We sell pool equipment online to owners of private pools up to 9 × 4 m and 2 m deep. They want to stop brushing and vacuuming by hand. We need a corded, tracked pool cleaning robot that scrubs floor and walls, filters what it loosens, and can be emptied at the poolside without being turned over.

It travels by parcel, and every return costs us the margin. It must survive carriage. The owner or a service agent must be able to replace the cable, the tracks and the scrubbing surface without opening anything watertight. It must sink by itself and settle upright. It lives in chlorinated water and sun.

Our existing poolside supply and its floating two-core cable, 9 mm in diameter, are fixed. The shelf price is about €450, so the robot may cost €140 to make, without supply and cable.

| Need | Target or limit |
|---|---|
| Yearly volume | 30,000 |
| Length × width × height | at most 470 × 450 × 320 mm |
| Mass without cable | at most 9 kg |
| Travel speed | at least 10 m/min |
| Scrubbed width | at least 230 mm |
| Water filtered | at least 10 m³/h |
| Particles retained | 0.2 mm and larger |
| Debris held | at least 2.5 litres, 30 N wet |
| Lifted by hand, full of water | 150 N |
| Hauled in by its cable | 100 N |
| Supply | 30 V DC, 150 W at most |
| Protection of electrical parts | IP68 |
| Fast-spinning parts | out of reach of a 12 mm test finger |

# The design

## What the wall asks for

The wall sets the hardest case. Flooded, the robot should weigh only 5 to 6 N. At 0.2 m/s, drag on a 0.40 × 0.28 m front is ½ × 1000 × 0.2² × 1.2 × 0.112 = 2.7 N, so climbing needs about 9 N of traction. Something must also press the tracks to the wall. Out of the water the loads are larger: 150 N on the handhold and 100 N on the cable.

## One stream that cleans and presses

Water enters a slot behind the brush, rises through a duct and a check flap into a basket, passes the mesh, and leaves upward through the pump. The jet's reaction presses the tracks to the surface.

| Choice | Alternative | Why the alternative loses |
|---|---|---|
| Basket before the pump | Pump first | Leaves and grit would pass the impeller |
| Basket lifts out at the top | Filter opens underneath | The owner would turn over a dripping robot of up to 150 N |
| Brush geared to a front wheel | Its own 20 W motor | A fourth motor and shaft seal; the supply's load rises from 122 to about 144 W of 150 |
| One front brush | Front and rear | The second takes about 1.9 N m of the other drive's 2.4 |
| One sealed box for three motors | Three housings | Three covers and three cable entries to seal |

The cost aim settles the brush drive: one more moulded pinion replaces a gearmotor.

## Traction, with the brush on one side

Two 30:1 gearmotors lie in line across the box. Each gives 0.7 N m at 120 rpm. A 12-tooth pinion runs inside the wheel's 48-tooth ring gear, so the wheel gets 0.7 × 4 × 0.86 = 2.4 N m at 30 rpm. At the track's 62.5 mm pitch radius that is 38 N and 0.2 m/s.

The right front wheel also turns the brush, at four times wheel speed. With an estimated 0.4 N m at the brush, the right track keeps (2.4 − 0.4 × 4 / 0.86) / 0.0625 = 8.6 N. Driving straight, twice that is 17 N against the 9 N needed.

A wheel fixed straight to the motor shaft would put the track's pull on shaft and seal. Here it turns on a fixed stub. At the 5.5 N m peak the track pulls 88 N, and its two runs, stretched to about 30 N each, add 60 N. This acts 29.5 mm beyond the stub's ribs, where the hollow stub's section modulus is about 918 mm³: 148 × 29.5 / 918 = 4.8 MPa. Polypropylene yields at about 30 MPa and bears about 5 for years; the runs' standing share is 1.9. At the same peak a pinion tooth carries about 133 N over 11.8 mm of face: 133 / (11.8 × 2 × 0.25) = 23 MPa in acetal.

The tracks are endless TPU loops, moulded 8 mm short so that they need no tensioner. Their 108 teeth share the 8.93 mm pitch of the wheels' notches.

## Pump, jet and mesh

Ten m³/h at 0.1 bar is 28 W; with the 3 m³/h that may run back under the nozzle's collar it is 0.0036 m³/s × 10,000 Pa = 36 W. The pump shaft gives 0.22 N m × 293 rad/s = 64 W, so the impeller must turn 56 % of it into flow. The 62 mm impeller advances about 40 mm a turn through a 2,700 mm² ring, or 18 m³/h without slip.

Through a mouth of 2,200 mm² the jet would push with 1000 × 0.0039² / 0.0022 = 7 N at 14 m³/h, and with only 3.5 N at 10 m³/h. Climbing at 9 N on a 7 N push would take a friction coefficient of 1.3, less what the jet's aft lean lifts. The mouth is therefore about 800 mm², and even 10 m³/h pushes with 1000 × 0.00278² / 0.0008 = 9.7 N. It faces 24° aft, midway between the bore's front and rear walls, so the jet lifts 4.0 N and presses with 8.8 N. That takes a coefficient of (9 − 4.0) / 8.8 = 0.6, and grip on the wall is still the main risk.

Nine panels of 150 micron mesh give about 500 cm² of open window, so the water crosses them at under 0.1 m/s.

## Keeping water out and heat moving

Only three shafts and one supply socket pass through the sealed box. Sixteen screws close its cover on a 3.5 mm O-ring in a 2.7 mm groove: (3.5 − 2.7) / 3.5 = 23 % squeeze. The flanges will give and creep; I estimate that 14 % remains.

Aluminium brackets lead the gearmotors' heat to the wetted floor. A finned aluminium sleeve leads the pump motor's heat to the tower wall. The estimated rises are 30 and 35 K.

## Sinking upright

Two foam floats of about 0.35 litre each sit under the shell. A stainless bar of 240 × 19 × 12.7 mm, about 0.46 kg, lies low in the tub. High lift and low weight right the robot.

## Lifting and hauling

The orange grip has two recesses with a bar between them, behind which the fingers hook. A lip under the lower recess drops behind the tub's fascia and passes part of the pull straight to the chassis. The bar should still move about 3.5 mm at 150 N.

The cable enters a slotted strain relief on a socket with three screws. All three lie to one side of the pull, so the nearest may carry more than the full 100 N. The socket's slanted exit eases the bend past the tub's side. A clamp follows, which alone grips the cable, then a keyed plug outside the sealed box.

## Materials and processes at 30,000 a year

This volume pays for moulds, so shape costs little and screws and labour cost more. Walls are mostly 2.5 mm with 0.6° of draft. Edges where mould halves shut on each other lean 3.5 to 5°.

| Pieces | Material | Process |
|---|---|---|
| Tub, rear cover, duct, wheels, basket, flow guide | PP | injection moulded |
| Shell, rim, grip, lid, latch, side covers, hub caps | ASA, for sun | injection moulded; the rim's hinge holes drilled |
| Motor box and cover, impeller, hinge leaf, cable socket and clamp, basket handle | PP-GF30, for stiffness | injection moulded; cable exit drilled, supply socket's thread tapped |
| Pinions, brush journal, wheel bushes and retainers | acetal | injection moulded |
| Journal bushes | HDPE | injection moulded |
| Tracks and strain relief; brush mat | TPU; TPE | injection moulded |
| Brush core; its ends | PVC | sawn and drilled tube; injection moulded |
| Flaps and tower seal; floats | EPDM; closed-cell foam | moulded |
| Mesh panels | polyester fabric | die-cut, overmoulded by the basket |
| Motor brackets; heat sleeve | aluminium 5052; 6063 | stamped; extruded and sawn |
| Trim weight | stainless 316 | sawn and drilled bar |
| Control board | FR4 | etched and populated |

Motors, shaft seals, O-ring, connectors, springs, pins and stainless screws are bought. The supply, pump and drive plugs are of three kinds, so the supply cannot feed an output.

## Assembly and service

1. Build and close the motor box, test it for leaks, then fit tower seal, impeller and flow guide.
2. Fit duct, trim weight and rear cover to the tub, then the motor box.
3. Hold the brush in its bay and push bushes, pinions and journal in from the sides.
4. Plug in and clamp the cable, then lower the shell with grip, rim and floats.
5. Fit wheels, side covers, tracks and hub caps, then basket, lid and latch.

The brush mat unbuttons with its roller in place. The tracks stretch off. The cable changes with the shell removed and the motor box shut.

## Check against the brief

The tests named below hold up the release, above all those of the flow, the grip on the wall and the seats of lid and basket; the pump's current limit is only software.

| Target | Verdict |
|---|---|
| Size | Met: 422 × 400 × 283 mm over brush, hub caps and nozzle, of 470 × 450 × 320 |
| Mass | Met: 7.5 kg of 9 |
| Speed | Met by calculation: about 12 m/min against 10 |
| Scrubbed width | Met: 256 mm against 230 |
| Flow | To be tested: at the full 0.1 bar up to 0.6 × 320 mm² × 4.5 m/s = 3 m³/h of clean water runs back through the 1.5 mm gap under the nozzle's collar, so the pump must move about 13 m³/h |
| Particles | Met on paper: the mesh is 150 micron. The gap of about 0.7 mm round the pump's tower would let some water past the basket, so a soft ring on the tower closes it, with a lip that the rim bends by at least 0.5 mm. Vents of 3 mm through the lid would also pass the basket by, so the well is vented into the nozzle, where the water is already filtered. The seats of lid and basket are to be tested for gaps over 0.2 mm |
| Debris | Volume met: 3.0 litres to the rim; 30 N on the handle to be tested |
| 150 N lift, 100 N haul | To be tested, once the pull-out of the nearest socket screw is worked out |
| Supply | Met by calculation at rated load: 24 V × (3.3 + 2 × 0.9 A) = 122 W. With both tracks jammed at their 2.1 A limits it could briefly reach 180 W, so the controller gives the pump only what the drives leave of 5.6 A: 24 V × (1.4 + 2 × 2.1 A) = 134 W, which leaves a tenth for losses in cable and controller, to be measured at the supply; if they take more, the 5.6 A must come down |
| IP68 | To be tested, at the pool's 2 m or deeper |
| Test finger | Met at the outlet grille: the finger's tip sticks in gaps of about 11 mm, and the blades lie 27 mm below the grille's top. At the intake the blades' tips begin only about 5 mm above the tube's edge, and the finger's tapered tip could pass such gaps. Met there with 32 bars: they leave 2π × 32.7 / 32 − 2.4 = 4.0 mm, in which the tip sticks after about 3 mm, and may cost some flow |
| Wall climbing | Not shown: the tracks must grip with a coefficient of 0.6 at 10 m³/h; the jet takes about 0.06 of the pump's 0.1 bar, so flow and grip are to be tested. If grip falls short, larger floats must cut the flooded weight |
| Sinking upright, parcel carriage | To be tested; trapped air must leave by the notch in the nozzle's collar and the basket's 3 mm vent, or the robot may stay afloat |
| Replaceable cable, tracks and scrubbing surface | Met by layout; the hand force that stretches a track off is to be tested |
| Chlorinated water and sun | Not shown: ASA and stainless 316 suit them, but chlorine attacks acetal and NBR, and PP needs a sun-stabilised grade; pinions, wheel bushes and shaft seals are to be aged in pool water, and those that fail need another material, such as FKM for the seals |
| 30,000 a year | Moulded, stamped and extruded pieces suit it |
| €140 | Not costed, which must be done before moulds are ordered; the geared brush and snapped pieces serve it |

Weak spots that stay open:

- The right drive carries the whole brush. If that takes over about 0.45 N m, the right track pulls less than its half of the 9 N, and the blades must be softened; measure it.
- A push of about 16 N on the open lid tips the robot. The buyer is to be asked if that will do; if not, the hinge must give way first.
- The O-ring's squeeze falls with creep. An aged box is to be leak-tested; if it weeps, the flanges must be stiffened.
- The mesh has to follow the basket frame as it shrinks in the mould, which needs proving.

design.py (build123d, millimetres) builds the pieces and their assembly, and ends with product, the parts list, where each made piece names the folder of its shop programs. Its other words: bodies: what moves as one, the first standing still; joins: how the copies of a body hold; joints: a tree, each at 0 in the pose drawn; after: joints that move first; holds_by: the pair that keeps a setting, or hand, or load; flexible: thin and springy; stops: copies that meet at the end of a range; couples: gears, screws, belts and cables; rolls: how it runs on the floor; springs: their two ends; cables: drawn only; order: each copy with the way it comes from, and how far; show: about six seconds of the product at work; comes_out: pulls right out; along: threaded on before the wire is fixed; limbs: a latch, tab or flap that bends as part of its piece; carries: the load of its use; yearly: how many are made in a year; spec: the ratings, loads, sizes and flows of such a product; drives: what moves each axis; tools: tool points with their payload. Part 1 of 3:

FILE: design.py
"""Tracked pool cleaner. x runs across, the brush leads toward -y, z is up. The robot's left is +x."""
import functools
import math

from build123d import *


UP, DOWN, LEFT, RIGHT, AFT, FORE = (0, 0, 1), (0, 0, -1), (1, 0, 0), (-1, 0, 0), (0, 1, 0), (0, -1, 0)
SIDES = (1, -1)  # left, right

WALL = 2.5
DRAFT = 0.6
COVE, ROOT = 1.3, 0.7  # radii of inside corners: between walls, and at the roots of ribs and bosses
SHUT_OFF = 5  # the lean of an edge along which the mould's halves shut on each other
PILOT, CLEAR, BOSS = 3.1, 4.3, 8  # for 3.9 thread-forming screws
SMALL_PILOT, SMALL_CLEAR = 2.3, 3.3  # for 2.9
PIN, PIN_RUN = 3, 3.25  # knurled pins: the hole that grips the knurl has the pin's size
PEG, PEG_HOLE, PEG_L = 4, 3.4, 17  # plain pegs that locate the floats
STUD_HOLE, STUD_BARB = 4, 0.6  # for the pull-through studs of the soft pieces

# Running gear
AXLE_Y, AXLE_Z = 143, 67
TUB_IN, TUB_OUT = 131, 134.5  # the side walls
TRACK_X, TRACK_W = 151, 42  # inner edge, width
WHEEL_R, BAND_R, LUG_R = 61, 64, 67
LUGS, NOTCHES, WHEEL_RIBS = 47, 44, 20
PITCH_R = (WHEEL_R + BAND_R) / 2  # the band bends about its middle
TRACK_TEETH = NOTCHES + round(2 * AXLE_Y * NOTCHES / (math.pi * PITCH_R))  # 108 at 8.93 mm when fitted, the pitch of the notches
TOOTH_H, TOOTH_W = 3.5, 15.5  # the track's inner teeth: the notches' ends keep them from walking out, the drums from walking in
TRACK_STRETCH = 2  # each end of the free loop falls so far short of its wheel: 8 mm of stretch, 30 N in TPU of 90 Shore A
CAP_SEAT, CAP_R, DISH_FLOOR = 43.3, 35, 26.5  # from the track's inner edge
CAP_LEG_R, BARB, SNAP_PLAY, CAP_RAMP = 31.2, 0.8, 0.25, 0.45
STUB_D, STUB_END, STUB_BOSS_END = 24, 179.5, 152
STUB_RIBS, STUB_RIB_H = (36, 84, 132, 180, 228, 276, 324), 8  # degrees from the pinion; they hold the stubs square against the track's pull
BUSH_D, BUSH_START, BUSH_END = 29.2, TUB_OUT + STUB_RIB_H, 180.3
COVER_CLIPS = [(u, v) for u in (-30, 30) for v in (-36, 36)]
COVER_FORKS, FORK_T, FORK_PLAY, FORK_LEDGE = (-60, 60), 2, 0.15, (15, 2.7)  # two forked ribs carry the side cover on ledges of the tub, so that its hooks only hold it on

# Gears: a pinion inside the wheel's ring gear
MODULE, RING_TEETH, PINION_TEETH, SHIFT = 2, 48, 12, 0.3
RING_END = -12.5  # the ring gear's free end, from the track's inner edge
RATIO = RING_TEETH / PINION_TEETH
CENTRES = MODULE * (RING_TEETH - PINION_TEETH) / 2
DRIVE_ANGLE, BRUSH_ANGLE = 20, 43.5  # below the line from the axle forward; the floor bends the brush's blades by 0.3, and by 1 as the wheels sink between lugs
DRIVE_Y = AXLE_Y - CENTRES * math.cos(math.radians(DRIVE_ANGLE))
DRIVE_Z = AXLE_Z - CENTRES * math.sin(math.radians(DRIVE_ANGLE))
BRUSH_Y = -AXLE_Y - CENTRES * math.cos(math.radians(BRUSH_ANGLE))
BRUSH_Z = AXLE_Z - CENTRES * math.sin(math.radians(BRUSH_ANGLE))
SHAFT_D, SHAFT_FLAT, SHAFT_END = 8, 3, 130
JOURNAL_D, JOURNAL_FLAT, JOURNAL_START, PINION_START, PINION_END = 14, 5.6, 115, 136.3, 150.3
JOURNAL_BUSH_D, JOURNAL_KEY, JOURNALS = 18, 8.3, [(DRIVE_Y, DRIVE_Z), (BRUSH_Y, BRUSH_Z)]

# Brush
BRUSH_HALF, BRUSH_R, MAT_R, CORE_D, CORE_WALL = 128, 42.5, 24.4, 44.45, 2
BLADE_ROWS, BLADE_PITCH, BLADE_W, BLADE_T = 18, 28.2, 18, 2.2
BRUSH_TURN = 9  # a row of blades stands so far below the level, at the front
MAT_HOLES = [(gap * 360 / BLADE_ROWS, s * (k * 2 - 2.5) * BLADE_PITCH) for gap, s in ((-1.5, 1), (-2.5, -1)) for k in range(4)]  # angle, z
MAT_SEAM, MAT_SLIT, MAT_TABS = -70, 0.6, [2 * k * BLADE_PITCH for k in range(-2, 3)]  # five T-tabs close the seam, behind the next row of blades
TAB_NECK, TAB_HEAD, TAB_HEAD_ANGLES = 6, 13, (14.5, 25)  # widths; degrees from the seam
MAT_STUDS = [(MAT_SEAM + s * 180 / BLADE_ROWS, z) for s in SIDES for z in (-99, -33, 33, 99)]  # both edges button into the core, which drives the mat by them

# Chassis tub
FLOOR_Z, TUB_TOP = 17, 128
FLOOR_TOP = FLOOR_Z + WALL
FLOOR_FRONT, FLOOR_REAR = -124.5, 127
HOOD_Z, FASCIA_Y = 87, -184
DRUM_END = 150
TAB_Y, TAB_Z, TAB_X = 91.5, 140, 145  # where the shell is screwed on
MOUTH_Y, MOUTH_HALF, MOUTH_W = -83, 122.5, 31
DRAIN_Y, DRAIN_D, DRAIN_PITCH = 53, 20, 30
MOUNT_X, MOUNT_Z, MOUNT_SLOT = 124, 66, 1.2  # towers that carry the motor box; their slots take up the scatter of both mouldings
BOX_RIBS, KEY_W = (32, 75, 106), 2.4  # ribs under the box; its key sits in the middle of the first
CLIP_X, CLIP_Y = 94, -114
FRONT_SCREW_Y, REAR_SCREW_Y = -116, 120
DUCT_SCREWS = [(x, -59) for x in (-60, 60)]
WEIGHT_L, WEIGHT_W, WEIGHT_H, WEIGHT_Y, WEIGHT_Z = 240, 19.05, 12.7, -110, 31.5  # trim weight of 3/4 x 1/2 inch bar
WEIGHT_HOLES, WEIGHT_HOLE = (-60, 60), 4.5
REAR_LUG = (190, 67)  # y, z
RELIEF_X, RELIEF_Y, RELIEF_Z, RELIEF_TOP = -130, -191, 118, 177
SOCKET_SCREWS, SOCKET_TAB_Z = [(-108, -177), (-96, -161), (-127, -163)], 113  # on both sides of the cable
CABLE_D, CLAMP_X, CLAMP_Y, CLAMP_SPAN, CLAMP_T = 9, -113, -143, 10, 4
EXIT_D, EXIT_L, EXIT_LEAN, EXIT_TURN = CABLE_D + 1, 25, 35, 28  # the socket's bore turns aft and inboard, so that the cable passes the cheek in an easy bend
CLAMP_Z = HOOD_Z + WALL + 8.5  # top of the clamp's bosses: over the rib, the cable is squeezed to 7
RELIEF_SLOTS, SPIGOT_R = (14.5, 30, 43), 7.2
RELIEF_BORE = [(7, RELIEF_TOP - RELIEF_Z), (6.4, 11), (SPIGOT_R - 0.3, 10.2), (SPIGOT_R + 0.6, 7.3), (SPIGOT_R - 0.08, 7), (SPIGOT_R, 0)]

# Rear cover: its sunk field and ribs, as x and z, and its drain slots, as x and width
REAR_FIELD = [(-104, 0), (104, 0), (80, 66.5, 24), (-80, 66.5, 24)]
REAR_SLOTS = [(0, 33), *[(s * 57 + k * 7.4, 12.2) for s in SIDES for k in SIDES]]
REAR_RIBS = [[(-25, 0), (25, 0), (21, 49, 11), (-21, 49, 11)], *[[(s * 41, 0), (s * 86, 0), (s * 68, 49, 15), (s * 30, 49, 9)] for s in SIDES]]

# Shell and rim. Rows: half width, front, rear, corner radius
TOP, FALL, SEAM = 247.3, 2.3, -23.5  # the top at y = 0, its fall in degrees, the seam below it
RIM_TOP_ROW, RIM_FOOT_ROW = (127, -156.5, 171.5, 35), (132.5, -165.5, 176, 37)
SHELL_TOP_ROW = (135, -168.5, 178.5, 39)
FLARE_ROWS = {166: (151.5, -182.8, 191.4, 44), 157: (154.3, -185.4, 193.1, 44.5), 152: (158, -186.8, 194.1, 45), 148.5: (163, -187.8, 194.8, 46)}
SKIRT_Z, SKIRT_ROW = 80, (164.5, -189.2, 196.2, 47)
SKIRT_FRONT = [(160, 145), (151, 136, 40), (133, 116, 30), (123.5, 87.5, 14)]  # lower edge: x, z, radius
SKIRT_REAR = [(160, 145), (144, 121, 80), (124, 99.5, 40)]
GRIP_HALF = 78
UPPER_GRIP, LOWER_GRIP = (176, 240, 22), (110, 146.8, 12)  # bottom, top, corner radius
RECESS_Y, LOWER_GRIP_BACK, FINGER_HALF = -143, -124, 59  # over twice FINGER_HALF the fingers hook up behind the bar between the recesses
BAR_Y, BAR_Z, FINGER_LEAN = -182.5, 144.3, 3.5  # the bar's lower edge; the opening behind it widens and falls to the rear
FINGER_R = 16  # the opening's corners at the bar's ends
GRIP_RIB_X, GRIP_RIB_T = 64, 2  # a rib at each end of the bar ties both recesses together
GRIP_RIB = [(-183, 145.5), (-137, 144.8), (-153, 157, 20), (-153, 179.3), (-174, 178.9)]  # y, z, radius
LIP_Y, LIP_HALF, LIP_T, LIP_Z, LIP_LEAD = FASCIA_Y + WALL + 0.3, 66, 2, 99.5, (3, 6.5)  # a lip drops behind the tub's fascia and hands the bar's pull to the chassis
LIP_RIB_T, LIP_RIB_L = 1.5, 22  # a gusset at each end of the lip
APRON_Y, APRON_Z, CATCH_SILL = -151.5, 210.8, 216  # the rim reaches down behind the latch
GRIP_SCREWS, GRIP_TAB_Y, GRIP_TAB_Z = [(x, -173) for x in (-90, 90)], -177, 170
RIM_SCREWS = [(x, y) for x in (-121, 121) for y in (-112, 128)]
FLOAT_X, FLOAT_PEGS, FLOAT_TOP, FLOAT_H = 122, (-45, 45), 217, 70
FLOAT_POST_Y = 8  # a post on each side wall keeps the float on its pegs
LID_ROW, LID_PROUD, LEDGE = (116, -147.5, 161.5, 26), 1, -5
WELL_TOP_ROW, WELL_FLOOR_ROW, WELL_FLOOR = (111, -131, 158, 20), (103, -112, 150, 16), 100
DRAIN_STUDS = [(x, -14) for x in (-30, 0, 30)]
GUIDE_KNEE, FUNNEL_Z, FUNNEL_ROW = 125, 170, (106.7, -121.4, 56, 19)  # the basket's guides ramp out to the well's walls
WELL_RIB_X, WELL_RIB_Y, WELL_RIB_Z = 78, -62, 190

# Lid, hinge and latch
HINGE_Y, HINGE_HALF, KNUCKLE_HALF, KNUCKLE_R, LID_OPEN = 165, 63, 50, 4, 100
STOP_R = 6
HINGE_LIFT, HINGE_SCREW_X, HINGE_SCREW_DROP, LEAF_H, LEAF_BORE = 0.7, 45, 20, 36, 13
HEEL_RIBS = (12, 32, 45, 51, 56.5, 62)
LATCH_Y, LATCH_Z, LATCH_HALF, LATCH_OPEN = -151.5, 233, 75, 18
LID_NOSE, CATCH_Y, CATCH_Z, HOOK_LAP = -151, -152.5, 221.7, 2.5  # the catch's tip lies ahead of the pins, so a pull on the lid draws the hook in
LATCH_LUGS, LATCH_PIN_L = ((57.5, 4.5), (69.7, 2.5)), 18  # x, thickness: a spring lies between the two, and the outer one locates the latch by its cheek
SPRING_R, SPRING_WIRE, SPRING_X, SPRING_L = 2.3, 1, 65.8, 5.8  # two springs, 110 N mm together: the paddle moves at 4 N and lets go at 8
SPRING_TIPS = ((-SPRING_L / 2, SPRING_R + 0.6, 5.5), (SPRING_L / 2, -6.3, -5.85))  # from the spring's middle
PUMP_Y, NOZZLE_D = 86, 74
NOZZLE_TOE = 3.5
NOZZLE_LIP, NOZZLE_HEEL, NOZZLE_W = (91.7, 283), (120.5, 270), 38  # the mouth's two ends (y, z), its width: 800 mm2 inside, facing 24 degrees aft, midway between the bore's walls
NOZZLE_LAND = 1.8  # the bore ends in an upright land, so that the heel has no feather edge

# Basket: 3 litres
BASKET_Z, BASKET_LEDGE, BASKET_TOP, BASKET_WALL = 103, 216, 232, 2
BASKET_FOOT_ROW, BASKET_LEDGE_ROW, BASKET_RIM_ROW = (88, -104, 30, 8), (95, -111, 37, 8), (102, -116, 42, 12)
BASKET_Y, BASKET_BOW = -37, 4
WINDOW_Z = (112, 197)
SPOUT_HALF, SPOUT_W, SPOUT_TOP = 57, 25, 112
CHIMNEY_GAP, CHIMNEY_REAR, CHIMNEY_TOP, FLAP_STUDS = 0.9, -60, 150, [(x, -64) for x in (-40, 0, 40)]
HANDLE_Z, MESH_T, MESH_LAP, MULLION = 221.5, 0.3, 2.5, 5.5
PANEL_HALVES, PANEL_H, FLOOR_PANEL, FLOOR_PANEL_Y = (81, 81, 60, 60), WINDOW_Z[1] - WINDOW_Z[0], (140, 68), -15
HANDLE_HALF, HANDLE_REACH, HANDLE_BAR = BASKET_RIM_ROW[0] - BASKET_WALL - 0.8, 76, 12
HANDLE_PIVOT = HANDLE_HALF + BASKET_BOW
FLAP_T, CHECK_T, CHECK_HINGE = 1, 2, 1.2  # the check flap sags 2 mm under the full well and the water that hangs in the duct

# Motor block
BOX_ROW, BOX_FLOOR, BOX_TOP, BOX_WALL = (104.6, 25, 144.5, 10), 29, 86, 3  # inside, at the top
BOX_COVE = BOX_WALL / 2
CORD, GROOVE_W, GROOVE_D = 3.5, 4.7, 2.7
BOX_PITCH = 45  # of the screws on the long sides, which keep the O-ring squeezed between them
BOX_SCREWS = [(k * BOX_PITCH, y) for k in range(-2, 3) for y in (12, 157.5)] + [(x, y) for x in (-117.6, 117.6) for y in (36, 85, 134)]
BRACKET_X, BRACKET_T, BRACKET_R, BRACKET_HALF = 103.8, 3.04, 3.1, 22  # its outer face, sheet, bend radius, half width
FOOT_START, FOOT_END, FOOT_HALF, FOOT_SCREWS = 36, 95, 28.5, [(x, s * 24.5) for x in (46, 70) for s in SIDES]
GEARBOX, GEARBOX_L, GEARBOX_X, CAN_D, CAN_L, GEARBOX_PILOT = 42, 31, BRACKET_X - BRACKET_T, 38, 55, 15
FACE_CIRCLE, FACE_HOLE, FACE_SINK, FACE_DEPTH = 35, 4.5, 9, 9  # four M4 in the gearbox's face
SEAL_D, SEAL_W, SEAL_X, DRIVE_SHAFT = 19, 7, 107.4, 10  # shaft seals 10 x 19 x 7 on the drives, 8 x 19 x 7 on the pump
SEAL_LEAD = 1.8  # each shaft has a 15 degree cone that starts under the lips' diameter
INLET_X, INLET_Y, INLET_Z, INLET_L, PLUG_L = -70, 15, 54, 15, 46  # the supply's socket on the box, and the cable's plug
BOARD_L, BOARD_W, BOARD_T, BOARD_Y, BOARD_Z = 136, 52, 1.6, 55, 39
BOARD_HOLES = [(x, y) for x in (-63, 0, 63) for y in (-21, 21)]
TOWER_D, TOWER_TOP, COVER_RIBS = 91, 180, (-100, -75, -50, 50, 75, 100)
PUMP_FACE, PUMP_D, PUMP_L, PUMP_EAR = 165, 57, 89, 35.5
SLEEVE_D, SLEEVE_BORE, SLEEVE_L, SLEEVE_T, SLEEVE_FINS = 82.8, PUMP_D + 0.3, 72, 1.2, 8
IMPELLER_Z, IMPELLER_D, IMPELLER_BLADES, IMPELLER_SHAFT = 200, 62, 4, 6
STUD_X, STUD_Z, GUIDE_Z, GUIDE_TOP, GUIDE_BORE = 40, 193, 198, 243, 64
MOUNTS = [(s * MOUNT_X, DRAIN_Y) for s in SIDES]
BRACKET_SCREWS = [(s * x, DRIVE_Y + y) for s in SIDES for x, y in FOOT_SCREWS]
FLANGE_Z = BOX_TOP - GROOVE_D - BOX_WALL
COVER_TOP = BOX_TOP + BOX_WALL
PUMP_SCREWS, STUDS = [(0, PUMP_Y + s * PUMP_EAR) for s in SIDES], [(s * STUD_X, PUMP_Y) for s in SIDES]
BLADE_SECTIONS = ((8, 35, 6.5), (IMPELLER_D / 2 + 1, 34, 4))  # radius, half the angle covered, half the rise
HUB_H, HUB_R = 17, 10

# Sockets on the board, from its middle: supply, left drive, right drive, pump
SOCKETS = {"J1": (-42.5, -8), "J2": (52, 18), "J3": (-52, 18), "J4": (22, -19)}
VH_PITCH, VH_HOLE, SOCKET_BASE, VH_TOP = 3.96, 1.7, 3.2, 16.5  # JST VH: 3-way with the middle pin left out for the supply, 2-way for the pump
XH_PITCH, XH_HOLE, XH_FLOOR, XH_TOP = 2.5, 1, 2, 9.8  # JST XH for the drives, so that no lead makes a circuit on a socket of another kind
PIN_SPANS = {"J1": 2 * VH_PITCH, "J2": XH_PITCH, "J3": XH_PITCH, "J4": VH_PITCH}
DRIVE_SOCKETS = ("J2", "J3")


def tan(degrees):
    return math.tan(math.radians(degrees))


def polar(radius, degrees):
    return radius * math.cos(math.radians(degrees)), radius * math.sin(math.radians(degrees))


def top_z(y, above=0):
    """Height of the sloping top at y."""
    return TOP + above + y * tan(FALL)


HINGE_Z = top_z(HINGE_Y, LID_PROUD + HINGE_LIFT)
WELL_LEAN = math.degrees(math.atan((WELL_TOP_ROW[2] - WELL_FLOOR_ROW[2]) / (top_z(WELL_TOP_ROW[2], LEDGE) - WELL_FLOOR)))  # of its rear wall
LEAF = Pos(0, HINGE_Y, HINGE_Z) * Rot(X=-WELL_LEAN)  # the hinge leaf lies on that wall
LEAF_Y = WELL_FLOOR_ROW[2] + WALL - 0.1 + (HINGE_Z - WELL_FLOOR) * tan(WELL_LEAN) - HINGE_Y
HINGE_SCREWS = [(s * HINGE_SCREW_X, -HINGE_SCREW_DROP) for s in SIDES]
FACE_SCREWS = [polar(FACE_CIRCLE / 2, 45 + 90 * k) for k in range(4)]


# Sketch planes

def at_z(z):
    return Plane.XY.offset(z)


def at_y(y):
    return Plane.XZ.offset(-y)


def at_x(x):
    return Plane.YZ.offset(x)


def sloped(above):
    return Plane((0, 0, TOP + above), LEFT, (0, -tan(FALL), 1))


# Sketches

def outline(plane, *corners):
    """A polygon; a corner (u, v, r) is rounded."""
    face = Face(Wire.make_polygon([c[:2] for c in corners]))
    for u, v, *radius in corners:
        if radius and radius[0]:
            face = face.fillet_2d(radius[0], [face.vertices().sort_by_distance((u, v))[0]])
    return plane * face


def oblong(plane, u0, u1, v0, v1, r=0):
    (u0, u1), (v0, v1) = sorted((u0, u1)), sorted((v0, v1))
    return outline(plane, (u0, v0, r), (u1, v0, r), (u1, v1, r), (u0, v1, r))


def centred(plane, u, v, length, width, r=0):
    return oblong(plane, u - length / 2, u + length / 2, v - width / 2, v + width / 2, r)


def plan(plane, row, inset=0):
    half, front, rear, r = row
    return oblong(plane, inset - half, half - inset, front + inset, rear - inset, max(r - inset, 1))


def basket_rim(plane, inset=0):
    """The plan of the basket's rim: its four sides are bowed outward."""
    half, front, rear, r = BASKET_RIM_ROW
    a, b = half - inset, (rear - front) / 2 - inset
    corners, crowns = [(a, -b), (a, b), (-a, b), (-a, -b)], [(a + BASKET_BOW, 0), (0, b + BASKET_BOW), (-a - BASKET_BOW, 0), (0, -b - BASKET_BOW)]
    face = Face(Wire([Edge.make_three_point_arc(corners[k], crowns[k], corners[(k + 1) % 4]) for k in range(4)]))
    return plane * Pos(0, BASKET_Y) * face.fillet_2d(r - inset, face.vertices())


def disc(plane, u, v, d):
    return plane * Pos(u, v) * Face(Wire.make_circle(d / 2))


def discs(plane, places, d):
    return [disc(plane, u, v, d) for u, v in places]


def slot(d, travel):
    """A hole drawn out along u."""
    u, r = travel / 2, d / 2
    return Face(Wire([e for s in SIDES for e in (Edge.make_three_point_arc((s * u, -s * r), (s * (u + r), 0), (s * u, s * r)), Edge.make_line((s * u, s * r), (-s * u, s * r)))]))


def dee(plane, d, flat):
    """A circle with a flat toward +u."""
    v = math.sqrt(d * d / 4 - flat * flat)
    return plane * Face(Wire([Edge.make_three_point_arc((flat, v), (-d / 2, 0), (flat, -v)), Edge.make_line((flat, -v), (flat, v))]))


def gear_outline(plane, teeth, root, tip, thinner):
    """Involute teeth of 20 degrees, the first on +u; each flank lies back by thinner."""
    pitch = MODULE * teeth / 2
    base = pitch * math.cos(math.radians(20))

    def involute(r):
        a = math.acos(min(base / r, 1))
        return math.tan(a) - a

    def half(r):
        return math.degrees((math.pi * MODULE / 4 + SHIFT * MODULE * tan(20) - thinner) / pitch + involute(pitch) - involute(r))

    radii, edges = (root, (root + tip) / 2 + 0.3, tip), []
    for k in range(teeth):
        a = k * 360 / teeth
        rise, drop = [polar(r, a - half(r)) for r in radii], [polar(r, a + half(r)) for r in radii[::-1]]
        edges += [Edge.make_three_point_arc(*rise), Edge.make_line(rise[2], drop[0]), Edge.make_three_point_arc(*drop), Edge.make_line(drop[2], polar(root, a + 360 / teeth - half(root)))]
    return plane * Face(Wire(edges))


# Features

def pad(sketch, way, depth, draft=DRAFT, mode=Mode.ADD):
    """Extrudes a sketch, narrowing by the draft."""
    return extrude(sketch, depth, dir=way, taper=draft, mode=mode)


def pocket(sketch, way, depth, draft=DRAFT):
    return pad(sketch, way, depth, draft, Mode.SUBTRACT)


def hole(sketch, way, depth):
    return pocket(sketch, way, depth, 0)


def pilots(plane, places, way, depth, d=PILOT):
    """Cored holes for thread-forming screws."""
    return pocket(discs(plane, places, d + 0.1), way, depth, 0.55)


def lead_in(plane, places, d, way):
    """Chamfers the mouths of bores by 0.5."""
    add([Solid.make_cone(d / 2 + 0.5, d / 2, 0.5, Plane(plane.from_local_coords(place), z_dir=way)) for place in places], mode=Mode.SUBTRACT)


def studs(roots, neck):
    """Pull-through studs on a soft piece, which strips their barbs from the mould."""
    r = STUD_HOLE / 2
    for root in roots:
        add([Solid.make_cylinder(r, neck + 0.5, root.offset(-0.5)), Solid.make_cone(r + STUD_BARB, r - 0.5, 2.5, root.offset(neck))])


def web(sketch, across, thickness, way):
    """Extrudes a sketch across the mould's pull; both ends have draft, so that it narrows along way."""
    across, way = Vector(across), Vector(way)
    root = Vector(sketch.vertices().sort_by(Axis((0, 0, 0), way))[0]) - way * 0.1
    body = Solid.extrude(sketch, across * thickness)
    for origin, inward in ((root, across), (root + across * thickness, -across)):
        body = body.split(Plane(origin, z_dir=inward - way * tan(DRAFT)), Keep.TOP)
    add(body)


def turned(*corners, mode=Mode.ADD):
    """Revolves a section of (radius, z) about z."""
    return revolve(outline(Plane.XZ, *corners), Axis.Z, mode=mode)


def blend(*sections, mode=Mode.ADD):
    return loft(list(sections), ruled=True, mode=mode)


def round_roots(piece, radius=ROOT):
    """Rounds the corners in which the last feature meets the piece."""
    fillet(piece.edges(Select.NEW), radius)


def round_end(body, way, radius=COVE):
    """Rounds the edges of the face that lies furthest along way."""
    fillet(body.faces().sort_by(Axis((0, 0, 0), way))[-1].edges(), radius)


# Shell, rim, lid and latch

@functools.cache
def shell_body(inset=0):
    """The shell's skin, or with an inset the room inside it."""
    flare = [plan(at_z(z - 0.4 * inset), row, inset) for z, row in FLARE_ROWS.items()]
    with BuildPart() as body:
        blend(plan(sloped(SEAM - inset), SHELL_TOP_ROW, 0.75 * inset), flare[0])
        loft(flare)
        blend(flare[-1], plan(at_z(SKIRT_Z - inset), SKIRT_ROW, inset))
    return body.part


@functools.cache
def below_skirt():
    """All that lies under the shell's lower edge."""
    with BuildPart() as body:
        for edge, way in ((SKIRT_FRONT, FORE), (SKIRT_REAR, AFT)):
            half = [(260, 20), (260, edge[0][1]), *edge]
            pad(outline(at_y(0), *half, *[(-x, *rest) for x, *rest in half[::-1]]), way, 280, 0)
    return body.part


def grip_outline(y, grip, grow=0):
    bottom, top, r = grip
    return oblong(at_y(y), -GRIP_HALF - grow, GRIP_HALF + grow, bottom - grow, top + grow, r + grow)


def cable_scoop(grow=0, start=SKIRT_Z - 5):
    """The hollow behind the strain relief."""
    with BuildPart() as scoop:
        blend(*[disc(at_z(z), RELIEF_X + 0.5, RELIEF_Y + (z - SKIRT_Z) * tan(1.5), 2 * (13.3 + grow + (z - SKIRT_Z) * tan(1.5))) for z in (start, 205)])
    return scoop.part


def cable_notch():
    return outline(at_y(-195), (-135, 80), (-90, 80), (-90, 87.4), (-115.6, 87.4, 13), (-115.6, 131), (-135, 131))


def air_slit():
    return centred(at_y(170), 0, 226.3, 150, 2.6, 1.2)


def rim_seat_z(y):
    return round(top_z(y, SEAM) + 0.5, 1)


def rear_face():
    """The shell's flat rear face: u is -x, v runs up the slope from the flare."""
    low, high = Vector(0, FLARE_ROWS[166][2], 166), sloped(SEAM).from_local_coords((0, SHELL_TOP_ROW[2]))
    return Plane(low, RIGHT, Vector(RIGHT).cross(high - low))


def make_shell():
    with BuildPart() as inner:
        add(shell_body(WALL + 0.1))
        round_end(inner, UP)
        pocket([oblong(at_z(220), s * TAB_X, s * (TAB_X + 3.7), y - 7, y + 7) for s in SIDES for y in (-TAB_Y, TAB_Y)], DOWN, 220 - TAB_Z + 5, 0.5)  # legs
        for s in SIDES:  # a fork on each leg finds the tub's boss and sits on it
            for y in (-TAB_Y, TAB_Y):
                with BuildPart(mode=Mode.SUBTRACT):
                    pad([oblong(at_z(200), s * (TAB_X - 4.5), s * (TAB_X + 1.5), y + k * 3.7, y + k * 6.5) for k in SIDES], DOWN, 200 - TAB_Z + 5, 0.55)
                    hole(outline(at_x(s * (TAB_X - 5)), (y - 3.5, TAB_Z + 1), (y + 3.5, TAB_Z + 1), (y + 5.2, TAB_Z - 5.1), (y - 5.2, TAB_Z - 5.1)), (s, 0, 0), 7)
                    pad(oblong(at_z(200), s * (TAB_X - 4.5), s * (TAB_X + 1.5), y - 1.2, y + 1.2), DOWN, 200 - TAB_Z - BOSS / 2 - 0.08, 0.55)
        with BuildPart(mode=Mode.SUBTRACT):  # bosses for the grips, cored up to the wall
            pad(discs(at_z(GRIP_TAB_Z), GRIP_SCREWS, BOSS - 0.2), UP, 45, -DRAFT)
            pilots(at_z(GRIP_TAB_Z), GRIP_SCREWS, UP, 45)
        add(cable_scoop(WALL, 132), mode=Mode.SUBTRACT)
    with BuildPart() as shell:
        add(shell_body())
        add(below_skirt(), mode=Mode.SUBTRACT)
        add(inner.part, mode=Mode.SUBTRACT)
        hole(oblong(at_z(200), -115.5, 115.5, -152, 169, 22), UP, 40)  # opening for the well
        add(cable_scoop(), mode=Mode.SUBTRACT)
        hole(cable_notch(), AFT, 25)
        hole([grip_outline(-200, grip, 0.3) for grip in (UPPER_GRIP, LOWER_GRIP)], AFT, 55)
        for x, y in RIM_SCREWS:
            pad(disc(at_z(rim_seat_z(y)), x, y, 10), DOWN, 3.6)
            hole(disc(at_z(rim_seat_z(y)), x, y, CLEAR), DOWN, 4)
        for y in FLOAT_PEGS:
            places = [(s * FLOAT_X, y) for s in SIDES]
            pad(discs(at_z(FLOAT_TOP), places, 6.2), UP, top_z(y, SEAM - 1) - FLOAT_TOP, -DRAFT)  # a float presses up against these
            pad(discs(at_z(FLOAT_TOP), places, PEG), DOWN, PEG_L)
        for s in SIDES:
            hole(discs(at_x(s * (TAB_X - 1)), [(-TAB_Y, TAB_Z), (TAB_Y, TAB_Z)], CLEAR), (s, 0, 0), 6)
        hole(air_slit(), AFT, 15)
        panel = rear_face()
        hole(centred(panel, 0, 27.5, 154, 55, 12) - centred(panel, 0, 27.5, 152, 53, 11), FORE, 0.3)  # outline of the rating panel
    return shell.part


@functools.cache
def band_body(inset=0):
    with BuildPart() as body:
        blend(plan(sloped(-inset), RIM_TOP_ROW, 0.8 * inset), plan(sloped(SEAM - inset), RIM_FOOT_ROW, 0.8 * inset))
    return body.part


@functools.cache
def well_body(grow=0):
    with BuildPart() as body:
        blend(plan(sloped(LEDGE - 0.4 * grow), WELL_TOP_ROW, 0.02 * grow - grow), plan(at_z(WELL_FLOOR - grow), WELL_FLOOR_ROW, 0.05 * grow - grow))
        round_end(body, DOWN, COVE + grow)
    return body.part


def well_room():
    """The inside of the well, less the guides between which the basket stands."""
    floor, (half, front, rear, _) = at_z(WELL_FLOOR - 1), BASKET_FOOT_ROW
    lean = (BASKET_LEDGE_ROW[0] - half) * (GUIDE_KNEE - BASKET_Z) / (BASKET_LEDGE - BASKET_Z)
    with BuildPart() as room:
        add(well_body())
        pocket([*[oblong(floor, s * (half - 8), s * 112, y - 1.3, y + 1.3, 1) for s in SIDES for y in (-85, 15)],
                *[oblong(floor, s * 70 - 1.3, s * 70 + 1.3, y0, y1, 1) for s in SIDES for y0, y1 in ((rear - 8, FUNNEL_ROW[2]), (-126, front + 3))]], UP, FUNNEL_Z - WELL_FLOOR, 0.55)
        round_roots(room)
        blend(plan(at_z(BASKET_Z), BASKET_FOOT_ROW, -0.25), plan(at_z(GUIDE_KNEE), BASKET_FOOT_ROW, -0.25 - lean), plan(at_z(FUNNEL_Z), FUNNEL_ROW))
    return room.part


def lid_seat():
    with BuildPart() as seat:
        pad(plan(sloped(LEDGE), LID_ROW, -1.5), UP, 10, -3)
        round_end(seat, DOWN, 1)
    return seat.part


def apron_outline(play=0):
    """The room that the apron takes, from the side."""
    y, z, lean = APRON_Y - play, APRON_Z - play, tan(SHUT_OFF)
    return outline(at_x(-TUB_IN), (y, z + (RECESS_Y - y) * lean), (RECESS_Y + 5, z - 5 * lean), (RECESS_Y + 5, z + 40), (y - 40 * lean, z + 40))


def latch_recess(grow=0):
    return oblong(at_z(210), -77.5 - grow, 77.5 + grow, -200, RECESS_Y + grow, 12 + grow)


def spout_outline(z, grow=0):
    return centred(at_z(z), 0, MOUTH_Y, 2 * (SPOUT_HALF + grow), SPOUT_W + 2 * grow, 6 + grow)


def spout_hole(grow=0):
    """In the well's floor: 1.2 clear of the tapered spout."""
    return centred(at_z(WELL_FLOOR - WALL), 0, MOUTH_Y, 2 * (SPOUT_HALF + 1.7 + grow), SPOUT_W + 2 * (1.4 + grow), 7 + grow)


def chimney_outline(z, grow=0):
    half = SPOUT_HALF + CHIMNEY_GAP + grow
    return oblong(at_z(z), -half, half, MOUTH_Y - SPOUT_W / 2 - CHIMNEY_GAP - grow, CHIMNEY_REAR + grow, 6 + grow)


def hinge_slot():
    return oblong(at_z(243), -HINGE_HALF - 0.5, HINGE_HALF + 0.5, HINGE_Y + LEAF_Y, HINGE_Y + KNUCKLE_R + 0.4)


def top_rim_moulding():
    """The band above the seam, in one piece with the basket's well."""
    with BuildPart() as channel:
        add(band_body(WALL + 0.5))
        round_end(channel, UP)
        pocket(plan(sloped(LEDGE - WALL), LID_ROW, -4), UP, 10, -3)
        round_roots(channel)
        pocket(latch_recess(WALL), UP, 50, -1)
        fillet(channel.edges(Select.NEW).sort_by(SortBy.LENGTH)[-2:].sort_by(Axis.Z)[-1], ROOT)
    with BuildPart() as rim:
        add(band_body())
        fillet(rim.faces().sort_by(Axis.Z)[-1].edges(), 1.5)
        add(channel.part, mode=Mode.SUBTRACT)
        add(well_body(WALL))
        round_roots(rim)
        with BuildPart():  # apron
            pad(latch_recess(WALL), UP, 10, -1)
            pad(apron_outline(), LEFT, 2 * TUB_IN, 0, Mode.INTERSECT)
        for x in (-41, 39):  # ribs that back the lower grip
            web(outline(at_x(x), (LOWER_GRIP_BACK + 0.7, 112), (-115, 112), (-123.2, 170), (LOWER_GRIP_BACK, 170)), LEFT, 2, DOWN)
        for x, y in RIM_SCREWS:
            pad(disc(at_z(rim_seat_z(y)), x, y, BOSS), UP, -SEAM - 2, -DRAFT)
            pilots(at_z(rim_seat_z(y)), [(x, y)], UP, 20)
        add(lid_seat(), mode=Mode.SUBTRACT)
        add(well_room(), mode=Mode.SUBTRACT)
        pocket(latch_recess(), UP, 50, -1)
        hole(oblong(at_y(RECESS_Y - 1), -21, 21, CATCH_SILL, CATCH_Z), AFT, 5)
        web(outline(at_x(-21), (RECESS_Y + 1.5, CATCH_Z), (CATCH_Y, CATCH_Z + 0.11), (CATCH_Y + 0.1, CATCH_Z + 1.5), (CATCH_Y + 2, CATCH_Z + 3.5), (RECESS_Y + 1.5, CATCH_Z + 3.5)), LEFT, 42, UP)  # catch
        pocket(hinge_slot(), UP, 20)
        floor = at_z(WELL_FLOOR)
        pad(chimney_outline(WELL_FLOOR, 4.2), UP, BASKET_Z - WELL_FLOOR)  # the basket stands on this collar and on two rails
        pocket(chimney_outline(WELL_FLOOR, 1), UP, BASKET_Z - WELL_FLOOR, -DRAFT)
        half, front, rear, _ = BASKET_FOOT_ROW
        pad([oblong(floor, s * (half - 4.5), s * (half - 2), front + 6, rear - 4) for s in SIDES], UP, BASKET_Z - WELL_FLOOR)
        with BuildPart():  # ribs on the well's walls
            ribs = at_z(WELL_RIB_Z)
            pad([*[oblong(ribs, s * WELL_RIB_X - 1.2, s * WELL_RIB_X + 1.2, 155.2, 162) for s in SIDES], *[oblong(ribs, s * 108.5, s * 114, WELL_RIB_Y - 1.2, WELL_RIB_Y + 1.2) for s in SIDES]], UP, 60, 0.55)
            add(well_body(1.2), mode=Mode.INTERSECT)
            split(bisect_by=sloped(LEDGE - 2), keep=Keep.BOTTOM)
        pocket(spout_hole(), UP, WALL)
        pocket(spout_hole(1.2), UP, 1.2, 45)
        with Locations((0, PUMP_Y, WELL_FLOOR - WALL)):  # a cone leads the pump's tower in
            add(turned((0, 0), (TOWER_D / 2 + 7.5, 0), (TOWER_D / 2 + 7.5, WALL - 0.5), (TOWER_D / 2 + 3, 8), (0, 8), mode=Mode.PRIVATE))
            fillet(rim.edges(Select.NEW).group_by(Axis.Z)[-1], COVE)
            add(turned((0, 0), (TOWER_D / 2 + 5, 0), (TOWER_D / 2 + 0.5, 6), (TOWER_D / 2 + 0.5, 8), (0, 8), mode=Mode.PRIVATE), mode=Mode.SUBTRACT)
        hole([*[centred(floor, x, -36, 22, 22, 4) for x in (-27, 0, 27)], *discs(floor, DRAIN_STUDS, STUD_HOLE)], DOWN, WALL)  # drain windows
    return rim.part


def make_top_rim():
    with BuildPart() as rim:
        add(top_rim_moulding())
        add([LEAF * Solid.make_cylinder(CLEAR / 2, 5, Plane((x, LEAF_Y + 1, z), z_dir=FORE)) for x, z in HINGE_SCREWS], mode=Mode.SUBTRACT)
    return rim.part


def mouth_outline(inset=0, lift=0):
    (y0, z0), (y1, z1) = NOZZLE_LIP, NOZZLE_HEEL
    plane = Plane((0, (y0 + y1) / 2, (z0 + z1) / 2 + lift), LEFT, (0, z0 - z1, y1 - y0))
    return squircle(plane, NOZZLE_W / 2 - inset, math.hypot(y1 - y0, z1 - z0) / 2 - inset, 2.6)


def squircle(plane, a, b, power):
    """An ellipse, fuller as the power rises above 2."""
    points = [[size * math.copysign(abs(c) ** (2 / power), c) for size, c in zip((a, b), polar(1, k * 22.5))] for k in range(16)]
    return plane * Face(Wire(Edge.make_spline([Vector(*p) for p in points], periodic=True, parameters=list(range(17)))))


def nozzle_foot(plane, inset=0, toe=0):
    return squircle(Plane(plane.from_local_coords((0, PUMP_Y - toe / 2)), LEFT, plane.z_dir), NOZZLE_D / 2 - inset, NOZZLE_D / 2 + 1 + toe / 2 - inset, 2)


def lid_rooms():
    """The hollows under the lid. The wall between them shuts the well behind the latch"""
    half, front, rear, r = LID_ROW
    side = [(78.8, -137.2, 1.8), (78.8, front + 2, 1.8), (half - 2, front + 2, r - 2), (half - 2, rear - 2, r - 2), (HINGE_HALF + 8, rear - 2, 8), (HINGE_HALF + 1, 157.2, 8)]
    return [outline(sloped(LEDGE), *side, *[(-x, *rest) for x, *rest in side[::-1]]), oblong(sloped(LEDGE), -77.2, 77.2, front + 2, -138.8, 1.8)]


def nozzle_bore(into_wall=0, lift=0.05):
    """From the grille to the mouth."""
    return [nozzle_foot(at_z(GUIDE_TOP), 3.2 - into_wall), nozzle_foot(sloped(-0.8), 3.3 - into_wall), mouth_outline(1.8 - into_wall, -NOZZLE_LAND), mouth_outline(2 - into_wall, lift)]

def make_lid():
    under = LID_PROUD - WALL
    with BuildPart() as lid:
        pad(plan(sloped(LEDGE), LID_ROW), sloped(0).z_dir, LID_PROUD - LEDGE, 4)
        fillet(lid.faces().sort_by(Axis((0, 0, 0), sloped(0).z_dir))[-1].edges(), 1.5)
        pad(oblong(sloped(LEDGE), -HINGE_HALF - 0.5, HINGE_HALF + 0.5, 156, LID_ROW[2] - 0.05), sloped(0).z_dir, LID_PROUD - LEDGE, 0)  # heel that meets the stop
        underside, down, bar = sloped(under), -sloped(0).z_dir, at_z(245)
        for sketch in lid_rooms():
            with BuildPart(mode=Mode.SUBTRACT) as room:
                pad(sketch, -down, under - LEDGE, 4)
                round_end(room, -down)
        hole(oblong(sloped(LEDGE - 1), -KNUCKLE_HALF - 0.4, KNUCKLE_HALF + 0.4, HINGE_Y - KNUCKLE_R - 0.1, HINGE_Y), sloped(0).z_dir, 8)  # clears the leaf's knuckle
        pad(oblong(bar, -HINGE_HALF, HINGE_HALF, 146, 147.8), UP, 8, -DRAFT)  # a bar along the hinge spreads the stop's load
        round_roots(lid)
        pad([centred(bar, s * x, 152.2, 1.6, 10.4) for s in SIDES for x in HEEL_RIBS], UP, 8, -DRAFT)
        pad(oblong(underside, -LATCH_HALF - 1, LATCH_HALF + 1, LID_NOSE, -143, 1), sloped(0).z_dir, WALL, 0)  # nose over the latch
        blend(nozzle_foot(at_z(GUIDE_TOP + 1.5), 0.9), nozzle_foot(sloped(-1), 0.6), nozzle_foot(sloped(0.6), -1.6, NOZZLE_TOE), nozzle_foot(sloped(2.2), 0.5, NOZZLE_TOE), mouth_outline())  # collar on the grille, and nozzle
        fillet([e for e in lid.edges(Select.NEW) if underside.to_local_coords(e @ 0).Z < 0.1], ROOT)
        blend(*nozzle_bore(), mode=Mode.SUBTRACT)
        pad([oblong(sloped(under + 0.2), x - 0.7, x + 0.7, -138, -133.5) for x in (-14, -7, 0, 7, 14)], down, under - LEDGE - 0.6, 3)  # gussets
        with BuildPart():  # a tapered rib plugs the basket's mouth, so the lid has one seat: the rim's ledge
            blend(basket_rim(at_z(BASKET_TOP - 4), BASKET_WALL + 1.1), basket_rim(at_z(BASKET_TOP + 1), BASKET_WALL - 0.15), basket_rim(sloped(under + 0.5), BASKET_WALL - 0.35))
            blend(basket_rim(at_z(BASKET_TOP - 4), BASKET_WALL + 2.1), basket_rim(sloped(under + 0.5), BASKET_WALL + 2.35), mode=Mode.SUBTRACT)
        round_roots(lid)
        for s in SIDES:
            with BuildPart():  # hinge ear
                pad(disc(at_x(s * (KNUCKLE_HALF + 0.4)), HINGE_Y, HINGE_Z, 2 * KNUCKLE_R), (s, 0, 0), HINGE_HALF - KNUCKLE_HALF - 0.4, 0)
                pad(outline(at_x(s * (KNUCKLE_HALF + 0.4)), *[(HINGE_Y + u, HINGE_Z + v) for u, v in ((-8, -1.2), (-2.2, 3.3), (1.9, -3.5), (-3.7, -6.4), (-4.5, -6.4), (-4.5, -2.5), (-8, -2.5))]), (s, 0, 0), HINGE_HALF - KNUCKLE_HALF - 0.4, 0)
            hole(disc(at_x(s * KNUCKLE_HALF), HINGE_Y, HINGE_Z, PIN_RUN), (s, 0, 0), HINGE_HALF - KNUCKLE_HALF)
            for x, thickness in LATCH_LUGS:
                web(outline(at_x(s * x), (LATCH_Y - 3.2, LATCH_Z - 3.5, 3), (LATCH_Y + 3.5, LATCH_Z - 3.5, 3), (LATCH_Y + 4.8, 241), (LID_NOSE + 1, 241), (LID_NOSE - 0.05, 240), (LID_NOSE - 0.4, LATCH_Z + 4.5), (LATCH_Y - 3.3, LATCH_Z + 1)), (s, 0, 0), thickness, DOWN)
            hole(disc(at_x(s * (LATCH_HALF - LATCH_PIN_L)), LATCH_Y, LATCH_Z, PIN), (s, 0, 0), LATCH_PIN_L)
            pad(centred(at_z(241), s * SPRING_X, LATCH_Y + 4.35, 10, 2.3), DOWN, 4.5)  # seat of the spring's leg
        hole(discs(at_z(235), [(0, -92)], 3), UP, 25)  # the basket's air vent
        pocket(oblong(at_z(GUIDE_TOP), -1.8, 1.8, 118, 125), UP, 8)  # a notch in the collar vents the well into the nozzle, where the water is filtered
    return lid.part


def make_hinge_leaf():
    """Origin on the hinge's axis."""
    end, foot = at_x(-KNUCKLE_HALF), -LEAF_H
    with BuildPart() as leaf:
        pad(disc(end, 0, 0, 2 * KNUCKLE_R), LEFT, 2 * KNUCKLE_HALF, 0)
        pad(outline(end * Rot(Z=180 + FALL + WELL_LEAN - LID_OPEN), (0, HINGE_LIFT), (STOP_R, HINGE_LIFT), (STOP_R - 0.3, -1.5), (1.6, -3.6)), LEFT, 2 * KNUCKLE_HALF, 0)  # the lid's stop
        pad(outline(end, (LEAF_Y, foot), (LEAF_Y + WALL, foot), (LEAF_Y + WALL + 0.6, -12), (2.2, -2), (-1.5, -2), (LEAF_Y, -12.5)), LEFT, 2 * KNUCKLE_HALF, 0)
        pad(discs(at_y(LEAF_Y + 1), HINGE_SCREWS, BOSS), AFT, 10)
        for x in [s * u for s in SIDES for u in (7, 21, 33, 38.5, 43.5, 48.3)]:  # ribs, closer near the pins; the rim's slot backs them
            web(outline(at_x(x - 1.2), (LEAF_Y + 1, foot + 1), (0, foot + 2), (KNUCKLE_R + 0.2, -16), (KNUCKLE_R + 0.2, -1.8), (KNUCKLE_R - 0.6, -0.5), (-1.2, -0.5), (LEAF_Y + 1, -12.5)), LEFT, 2.4, AFT)
        pilots(at_y(LEAF_Y), HINGE_SCREWS, AFT, 11)
        for s in SIDES:
            hole(disc(at_x(s * KNUCKLE_HALF), 0, 0, PIN), (-s, 0, 0), LEAF_BORE)
        pocket([oblong(at_y(-KNUCKLE_R), x - 5.5, x + 5.5, -1.7, 1.7) for x in (-28, -14, 0, 14, 28)], AFT, 5.4)  # coring
    return leaf.part


def make_latch():
    """Origin on its pins."""
    top, foot, hook, catch = (-4.6, 7.5), (-13.4, -16.2), CATCH_Z - LATCH_Z - 0.5, CATCH_Y - LATCH_Y
    tip, rest = catch + HOOK_LAP, top_z(LID_ROW[1], LEDGE) - LATCH_Z
    with BuildPart() as latch:
        pad(outline(at_x(-LATCH_HALF), (*top, 0.8), (*foot, 0.8), (foot[0] + 2.7, foot[1]), (top[0] + 2.7, top[1])), LEFT, 2 * LATCH_HALF, 0)
        for s in SIDES:
            web(outline(at_x(s * LATCH_HALF), (-4, 6), (-11.8, -15), (-6, -14.8), (3.6, -2.5, 3), (3.6, 3.2, 2.5)), (-s, 0, 0), WALL, AFT)  # cheek
            hole(disc(at_x(s * LATCH_HALF), 0, 0, PIN_RUN), (-s, 0, 0), WALL)
            web(outline(at_x(s * 14), (-5, rest + 0.09), (6, rest - 0.03), (6, rest - 1.9), (-5.6, rest - 2.2)), (s, 0, 0), 24, AFT)  # the spring holds this against the lid's edge
        web(outline(at_x(-19), (-10, hook + 0.1), (tip, hook - 0.02), (tip, hook - 1), (tip - 2.3, hook - 3.1), (-11.5, hook - 3.3)), LEFT, 38, AFT)  # hook, with its lead-in
        for x in (-13, 11):
            web(outline(at_x(x), (-10, hook - 1), (catch - 0.5, hook - 1), (catch - 0.5, hook + 1.6), (-5.5, 1)), LEFT, 2, AFT)  # its ribs
        pad(oblong(at_y(-8.7), 1 - LATCH_HALF, LATCH_HALF - 1, -8, -6.2), AFT, 4.7)  # rib along the paddle, on which the springs' legs bear
        for s in SIDES:
            web(outline(at_x(s * 41), (-4, 6), (-11.8, -15), (-8, -14.8), (-3.2, -6), (-2.6, 2)), (s, 0, 0), 1.6, AFT)  # cross rib
        pad(oblong(at_z(foot[1] + 0.3), -36, 36, foot[0] + 1.1, foot[0] + 2.6), DOWN, 1.3, 0)  # lip for the fingers
    return latch.part


def finger_room():
    """The lower recess opens upward behind the bar."""
    with BuildPart() as room:
        pad(oblong(at_y(BAR_Y), -FINGER_HALF, FINGER_HALF, BAR_Z, BAR_Z + 6), AFT, LOWER_GRIP_BACK + 1 - BAR_Y, -FINGER_LEAN)
        fillet(room.edges().filter_by(Axis.Z).group_by(Axis.Y)[0], FINGER_R)
    return room.part


def lip_outline():
    """The lip under the lower recess; its end is bent aft, to find its way behind the fascia."""
    floor, (aft, drop) = LOWER_GRIP[0], LIP_LEAD
    return outline(at_x(-LIP_HALF), (-190, floor + 1), (-190, floor), (LIP_Y, floor - 0.15, ROOT), (LIP_Y, LIP_Z), (LIP_Y + aft, LIP_Z - drop), (LIP_Y + aft + LIP_T, LIP_Z - drop + 0.2), (LIP_Y + LIP_T, LIP_Z), (LIP_Y + LIP_T, floor + 1))


def make_grip_insert():
    """Both finger recesses, joined behind the shell's front wall."""
    front = -200
    with BuildPart() as grips:
        for grip, back in ((UPPER_GRIP, RECESS_Y + WALL), (LOWER_GRIP, LOWER_GRIP_BACK)):
            with BuildPart() as cup:
                pad(grip_outline(front, grip, 0.2), AFT, back - front, 1)
                fillet(cup.faces().sort_by(Axis.Y)[-1].edges(), 11)
                with BuildPart(mode=Mode.SUBTRACT) as room:
                    pad(grip_outline(front, grip, -2), AFT, back - front - 2.2, 1)
                    fillet(room.faces().sort_by(Axis.Y)[-1].edges(), 8.8)
        web(lip_outline(), LEFT, 2 * LIP_HALF, AFT)
        fillet(grips.edges(Select.NEW).sort_by(Axis.Y)[-1], COVE)
        floor, heel, toe = LOWER_GRIP[0] + 1.3, LIP_Y + LIP_T / 2, LIP_Y + LIP_RIB_L
        for s in SIDES:
            web(outline(at_x(s * GRIP_RIB_X - LIP_RIB_T / 2), (heel, floor), (heel, LIP_Z + 0.5), (toe, floor - 3), (toe, floor)), LEFT, LIP_RIB_T, AFT)
            round_roots(grips)
        add(shell_body(1), mode=Mode.INTERSECT)
        split(bisect_by=sloped(SEAM - 0.3), keep=Keep.BOTTOM)
        hole(apron_outline(0.3), LEFT, 2 * TUB_IN)
        add(finger_room(), mode=Mode.SUBTRACT)
        with BuildPart():  # web: the back of the bar, square to the hanging robot's weight; it runs up round the upper recess's corners
            pad(outline(at_x(-84), (-184.6, BAR_Z), (-181.3, BAR_Z, 1.5), (-168.7, 194), (-171.5, 194)), LEFT, 168, 0)
            pocket(grip_outline(front, UPPER_GRIP, -1), AFT, 40, 1)
        fillet([e for e in grips.edges(Select.NEW) if (e @ 0.5).Z > GRIP_TAB_Z and e.length > 10], 1)
        pad(oblong(at_y(GRIP_TAB_Y), -97, 97, GRIP_TAB_Z - WALL - 0.04, GRIP_TAB_Z + 0.03), AFT, 11, 0.5)  # tabs
        fillet(grips.edges(Select.NEW).sort_by(SortBy.LENGTH)[-2:], COVE)
        for s in SIDES:
            web(outline(at_x(s * GRIP_RIB_X - GRIP_RIB_T / 2), *GRIP_RIB), LEFT, GRIP_RIB_T, AFT)
            round_roots(grips, 0.6)
        hole([outline(at_z(GRIP_TAB_Z + 1), (x - 2.4, y - 10), (x + 2.4, y - 10), (x + 2.15, y + 2.2, 2), (x - 2.15, y + 2.2, 2)) for x, y in GRIP_SCREWS], DOWN, 5)
    return grips.part


def make_float():
    """Origin between its two pegs, at the top."""
    with BuildPart() as block:
        blend(oblong(at_z(0), -7.5, 10, -80, 80, 3), oblong(at_z(-FLOAT_H), -12.5, 31, -82, 82, 3))
        hole(discs(at_z(0), [(0, y) for y in FLOAT_PEGS], PEG_HOLE), DOWN, PEG_L + 2)
    return block.part


def make_trim_weight():
    """Low and forward, against the motors: with the floats it makes the flooded robot sink upright, weighing about 5 N. Origin under its middle."""
    with BuildPart() as bar:
        pad(centred(at_z(0), 0, 0, WEIGHT_L, WEIGHT_W), UP, WEIGHT_H, 0)
        hole(discs(at_z(0), [(x, 0) for x in WEIGHT_HOLES], WEIGHT_HOLE), UP, WEIGHT_H)
    return bar.part


# Chassis

def tub_inner_x(z):
    return TUB_IN + (z - FLOOR_Z) * tan(0.55)


def bay(front, rear, top, knee=None):
    """A room between the cheeks that opens downward. With a knee, its front end leans, and passes through front at that height."""
    x, grow = tub_inner_x(top), top * tan(0.55)
    low, high = [front + (z - knee) * tan(SHUT_OFF) if knee else front for z in (0, top)]
    with BuildPart() as room:
        pad(outline(at_y(low), (-x, top), (x, top), (x + grow, 0), (-x - grow, 0)), AFT, rear - low, 0)
        pad(outline(at_x(-TAB_X), (low, 0), (rear, 0), (rear, top), (high, top)), LEFT, 2 * TAB_X, 0, Mode.INTERSECT)
    add(room.part, mode=Mode.SUBTRACT)


def journal_seats(side=1):
    """Holes with a flat, which keeps the bushes from turning."""
    return [dee(at_x(side * (TUB_IN - 1)) * Pos(y, z), JOURNAL_BUSH_D, JOURNAL_KEY) for y, z in JOURNALS]


@functools.cache
def tub_side():
    """The left side wall with its drums and stubs; the right one is its mirror image."""
    axles, wall = [(-AXLE_Y, AXLE_Z), (AXLE_Y, AXLE_Z)], at_x(TUB_OUT)
    with BuildPart() as side:
        pad(discs(at_x(TUB_IN), axles, 2 * WHEEL_R), LEFT, TUB_OUT - TUB_IN, 0)
        fillet(side.faces().filter_by(Plane.YZ).group_by(Axis.X)[0].edges(), 3)
        pad(oblong(at_x(TUB_IN), FLOOR_FRONT, FLOOR_REAR, FLOOR_Z, TUB_TOP - 3), LEFT, TUB_OUT - TUB_IN, 0)
        pad([outline(at_x(TUB_IN), (y - 22, 124), (y + 22, 124), (y + 8, TAB_Z + 7, 2), (y - 8, TAB_Z + 7, 2)) for y in (-TAB_Y, TAB_Y)], LEFT, TUB_OUT - TUB_IN, 0)
        pad(outline(at_x(TUB_IN), (FLOAT_POST_Y - 5, 124), (FLOAT_POST_Y + 5, 124), (FLOAT_POST_Y + 4, FLOAT_TOP - FLOAT_H - 0.2), (FLOAT_POST_Y - 4, FLOAT_TOP - FLOAT_H - 0.2)), LEFT, TUB_OUT - TUB_IN, 0)
        for (y, z), below in zip(axles, (BRUSH_ANGLE, DRIVE_ANGLE)):
            with BuildPart():
                pad(disc(wall, y, z, 2 * WHEEL_R), LEFT, DRUM_END - TUB_OUT)
                pocket(disc(wall, y, z, 2 * WHEEL_R - 5.6), LEFT, DRUM_END - TUB_OUT, -DRAFT)
                pad(disc(wall, y, z, STUB_D), LEFT, STUB_END - TUB_OUT)
                pocket(disc(wall, y, z, STUB_D - 6.4), LEFT, STUB_END - TUB_OUT, -DRAFT)
                pad(disc(wall, y, z, BOSS + 0.6), LEFT, STUB_BOSS_END - TUB_OUT)
                spokes = [wall * Pos(y, z) * Rot(Z=180 + below + angle) for angle in STUB_RIBS]
                pad([oblong(spoke, STUB_D / 2 - 1, 44, -1.2, 1.2) for spoke in spokes], LEFT, STUB_RIB_H)
                pad([oblong(spoke, 43, WHEEL_R - 1.5, -1.1, 1.1) for spoke in spokes], LEFT, 3)  # lower under the ring gear
        pilots(at_x(STUB_BOSS_END), axles, RIGHT, 17)
        tabs = [(-TAB_Y, TAB_Z), (TAB_Y, TAB_Z)]
        pad(discs(wall, tabs, BOSS + 0.3), LEFT, TAB_X - TUB_OUT + 0.6)
        pilots(at_x(TAB_X + 1), tabs, RIGHT, 16)
        pad(oblong(wall, -108, 108, FLOOR_Z, FLOOR_TOP), LEFT, 3.5, 0)  # edge of the base
        pad([oblong(wall, -69, 69, 22.5, 25.2), oblong(wall, -120, 120, TUB_TOP - 5.7, TUB_TOP - 3), *[oblong(wall, y - 1.2, y + 1.2, 24, 123) for y in (-67.5, 0, 67.5)]], LEFT, DRUM_END - TUB_OUT)  # rails and ribs
        pad([centred(wall, y, AXLE_Z, *FORK_LEDGE) for y in COVER_FORKS], LEFT, DRUM_END - TUB_OUT)
        hole([centred(at_x(TUB_IN - 1), u, AXLE_Z + v, 12.6, 3.4) for u, v in COVER_CLIPS], LEFT, TUB_OUT - TUB_IN + 1)
        hole(disc(at_x(TUB_IN - 1), *REAR_LUG, CLEAR), LEFT, TUB_OUT - TUB_IN + 1)
        lead_in(wall, JOURNALS, JOURNAL_BUSH_D, RIGHT)
        hole(outline(at_y(-220), (0, FLOOR_Z), (TUB_IN, FLOOR_Z), (tub_inner_x(160), 160), (0, 160)), AFT, 440)
    return side.part
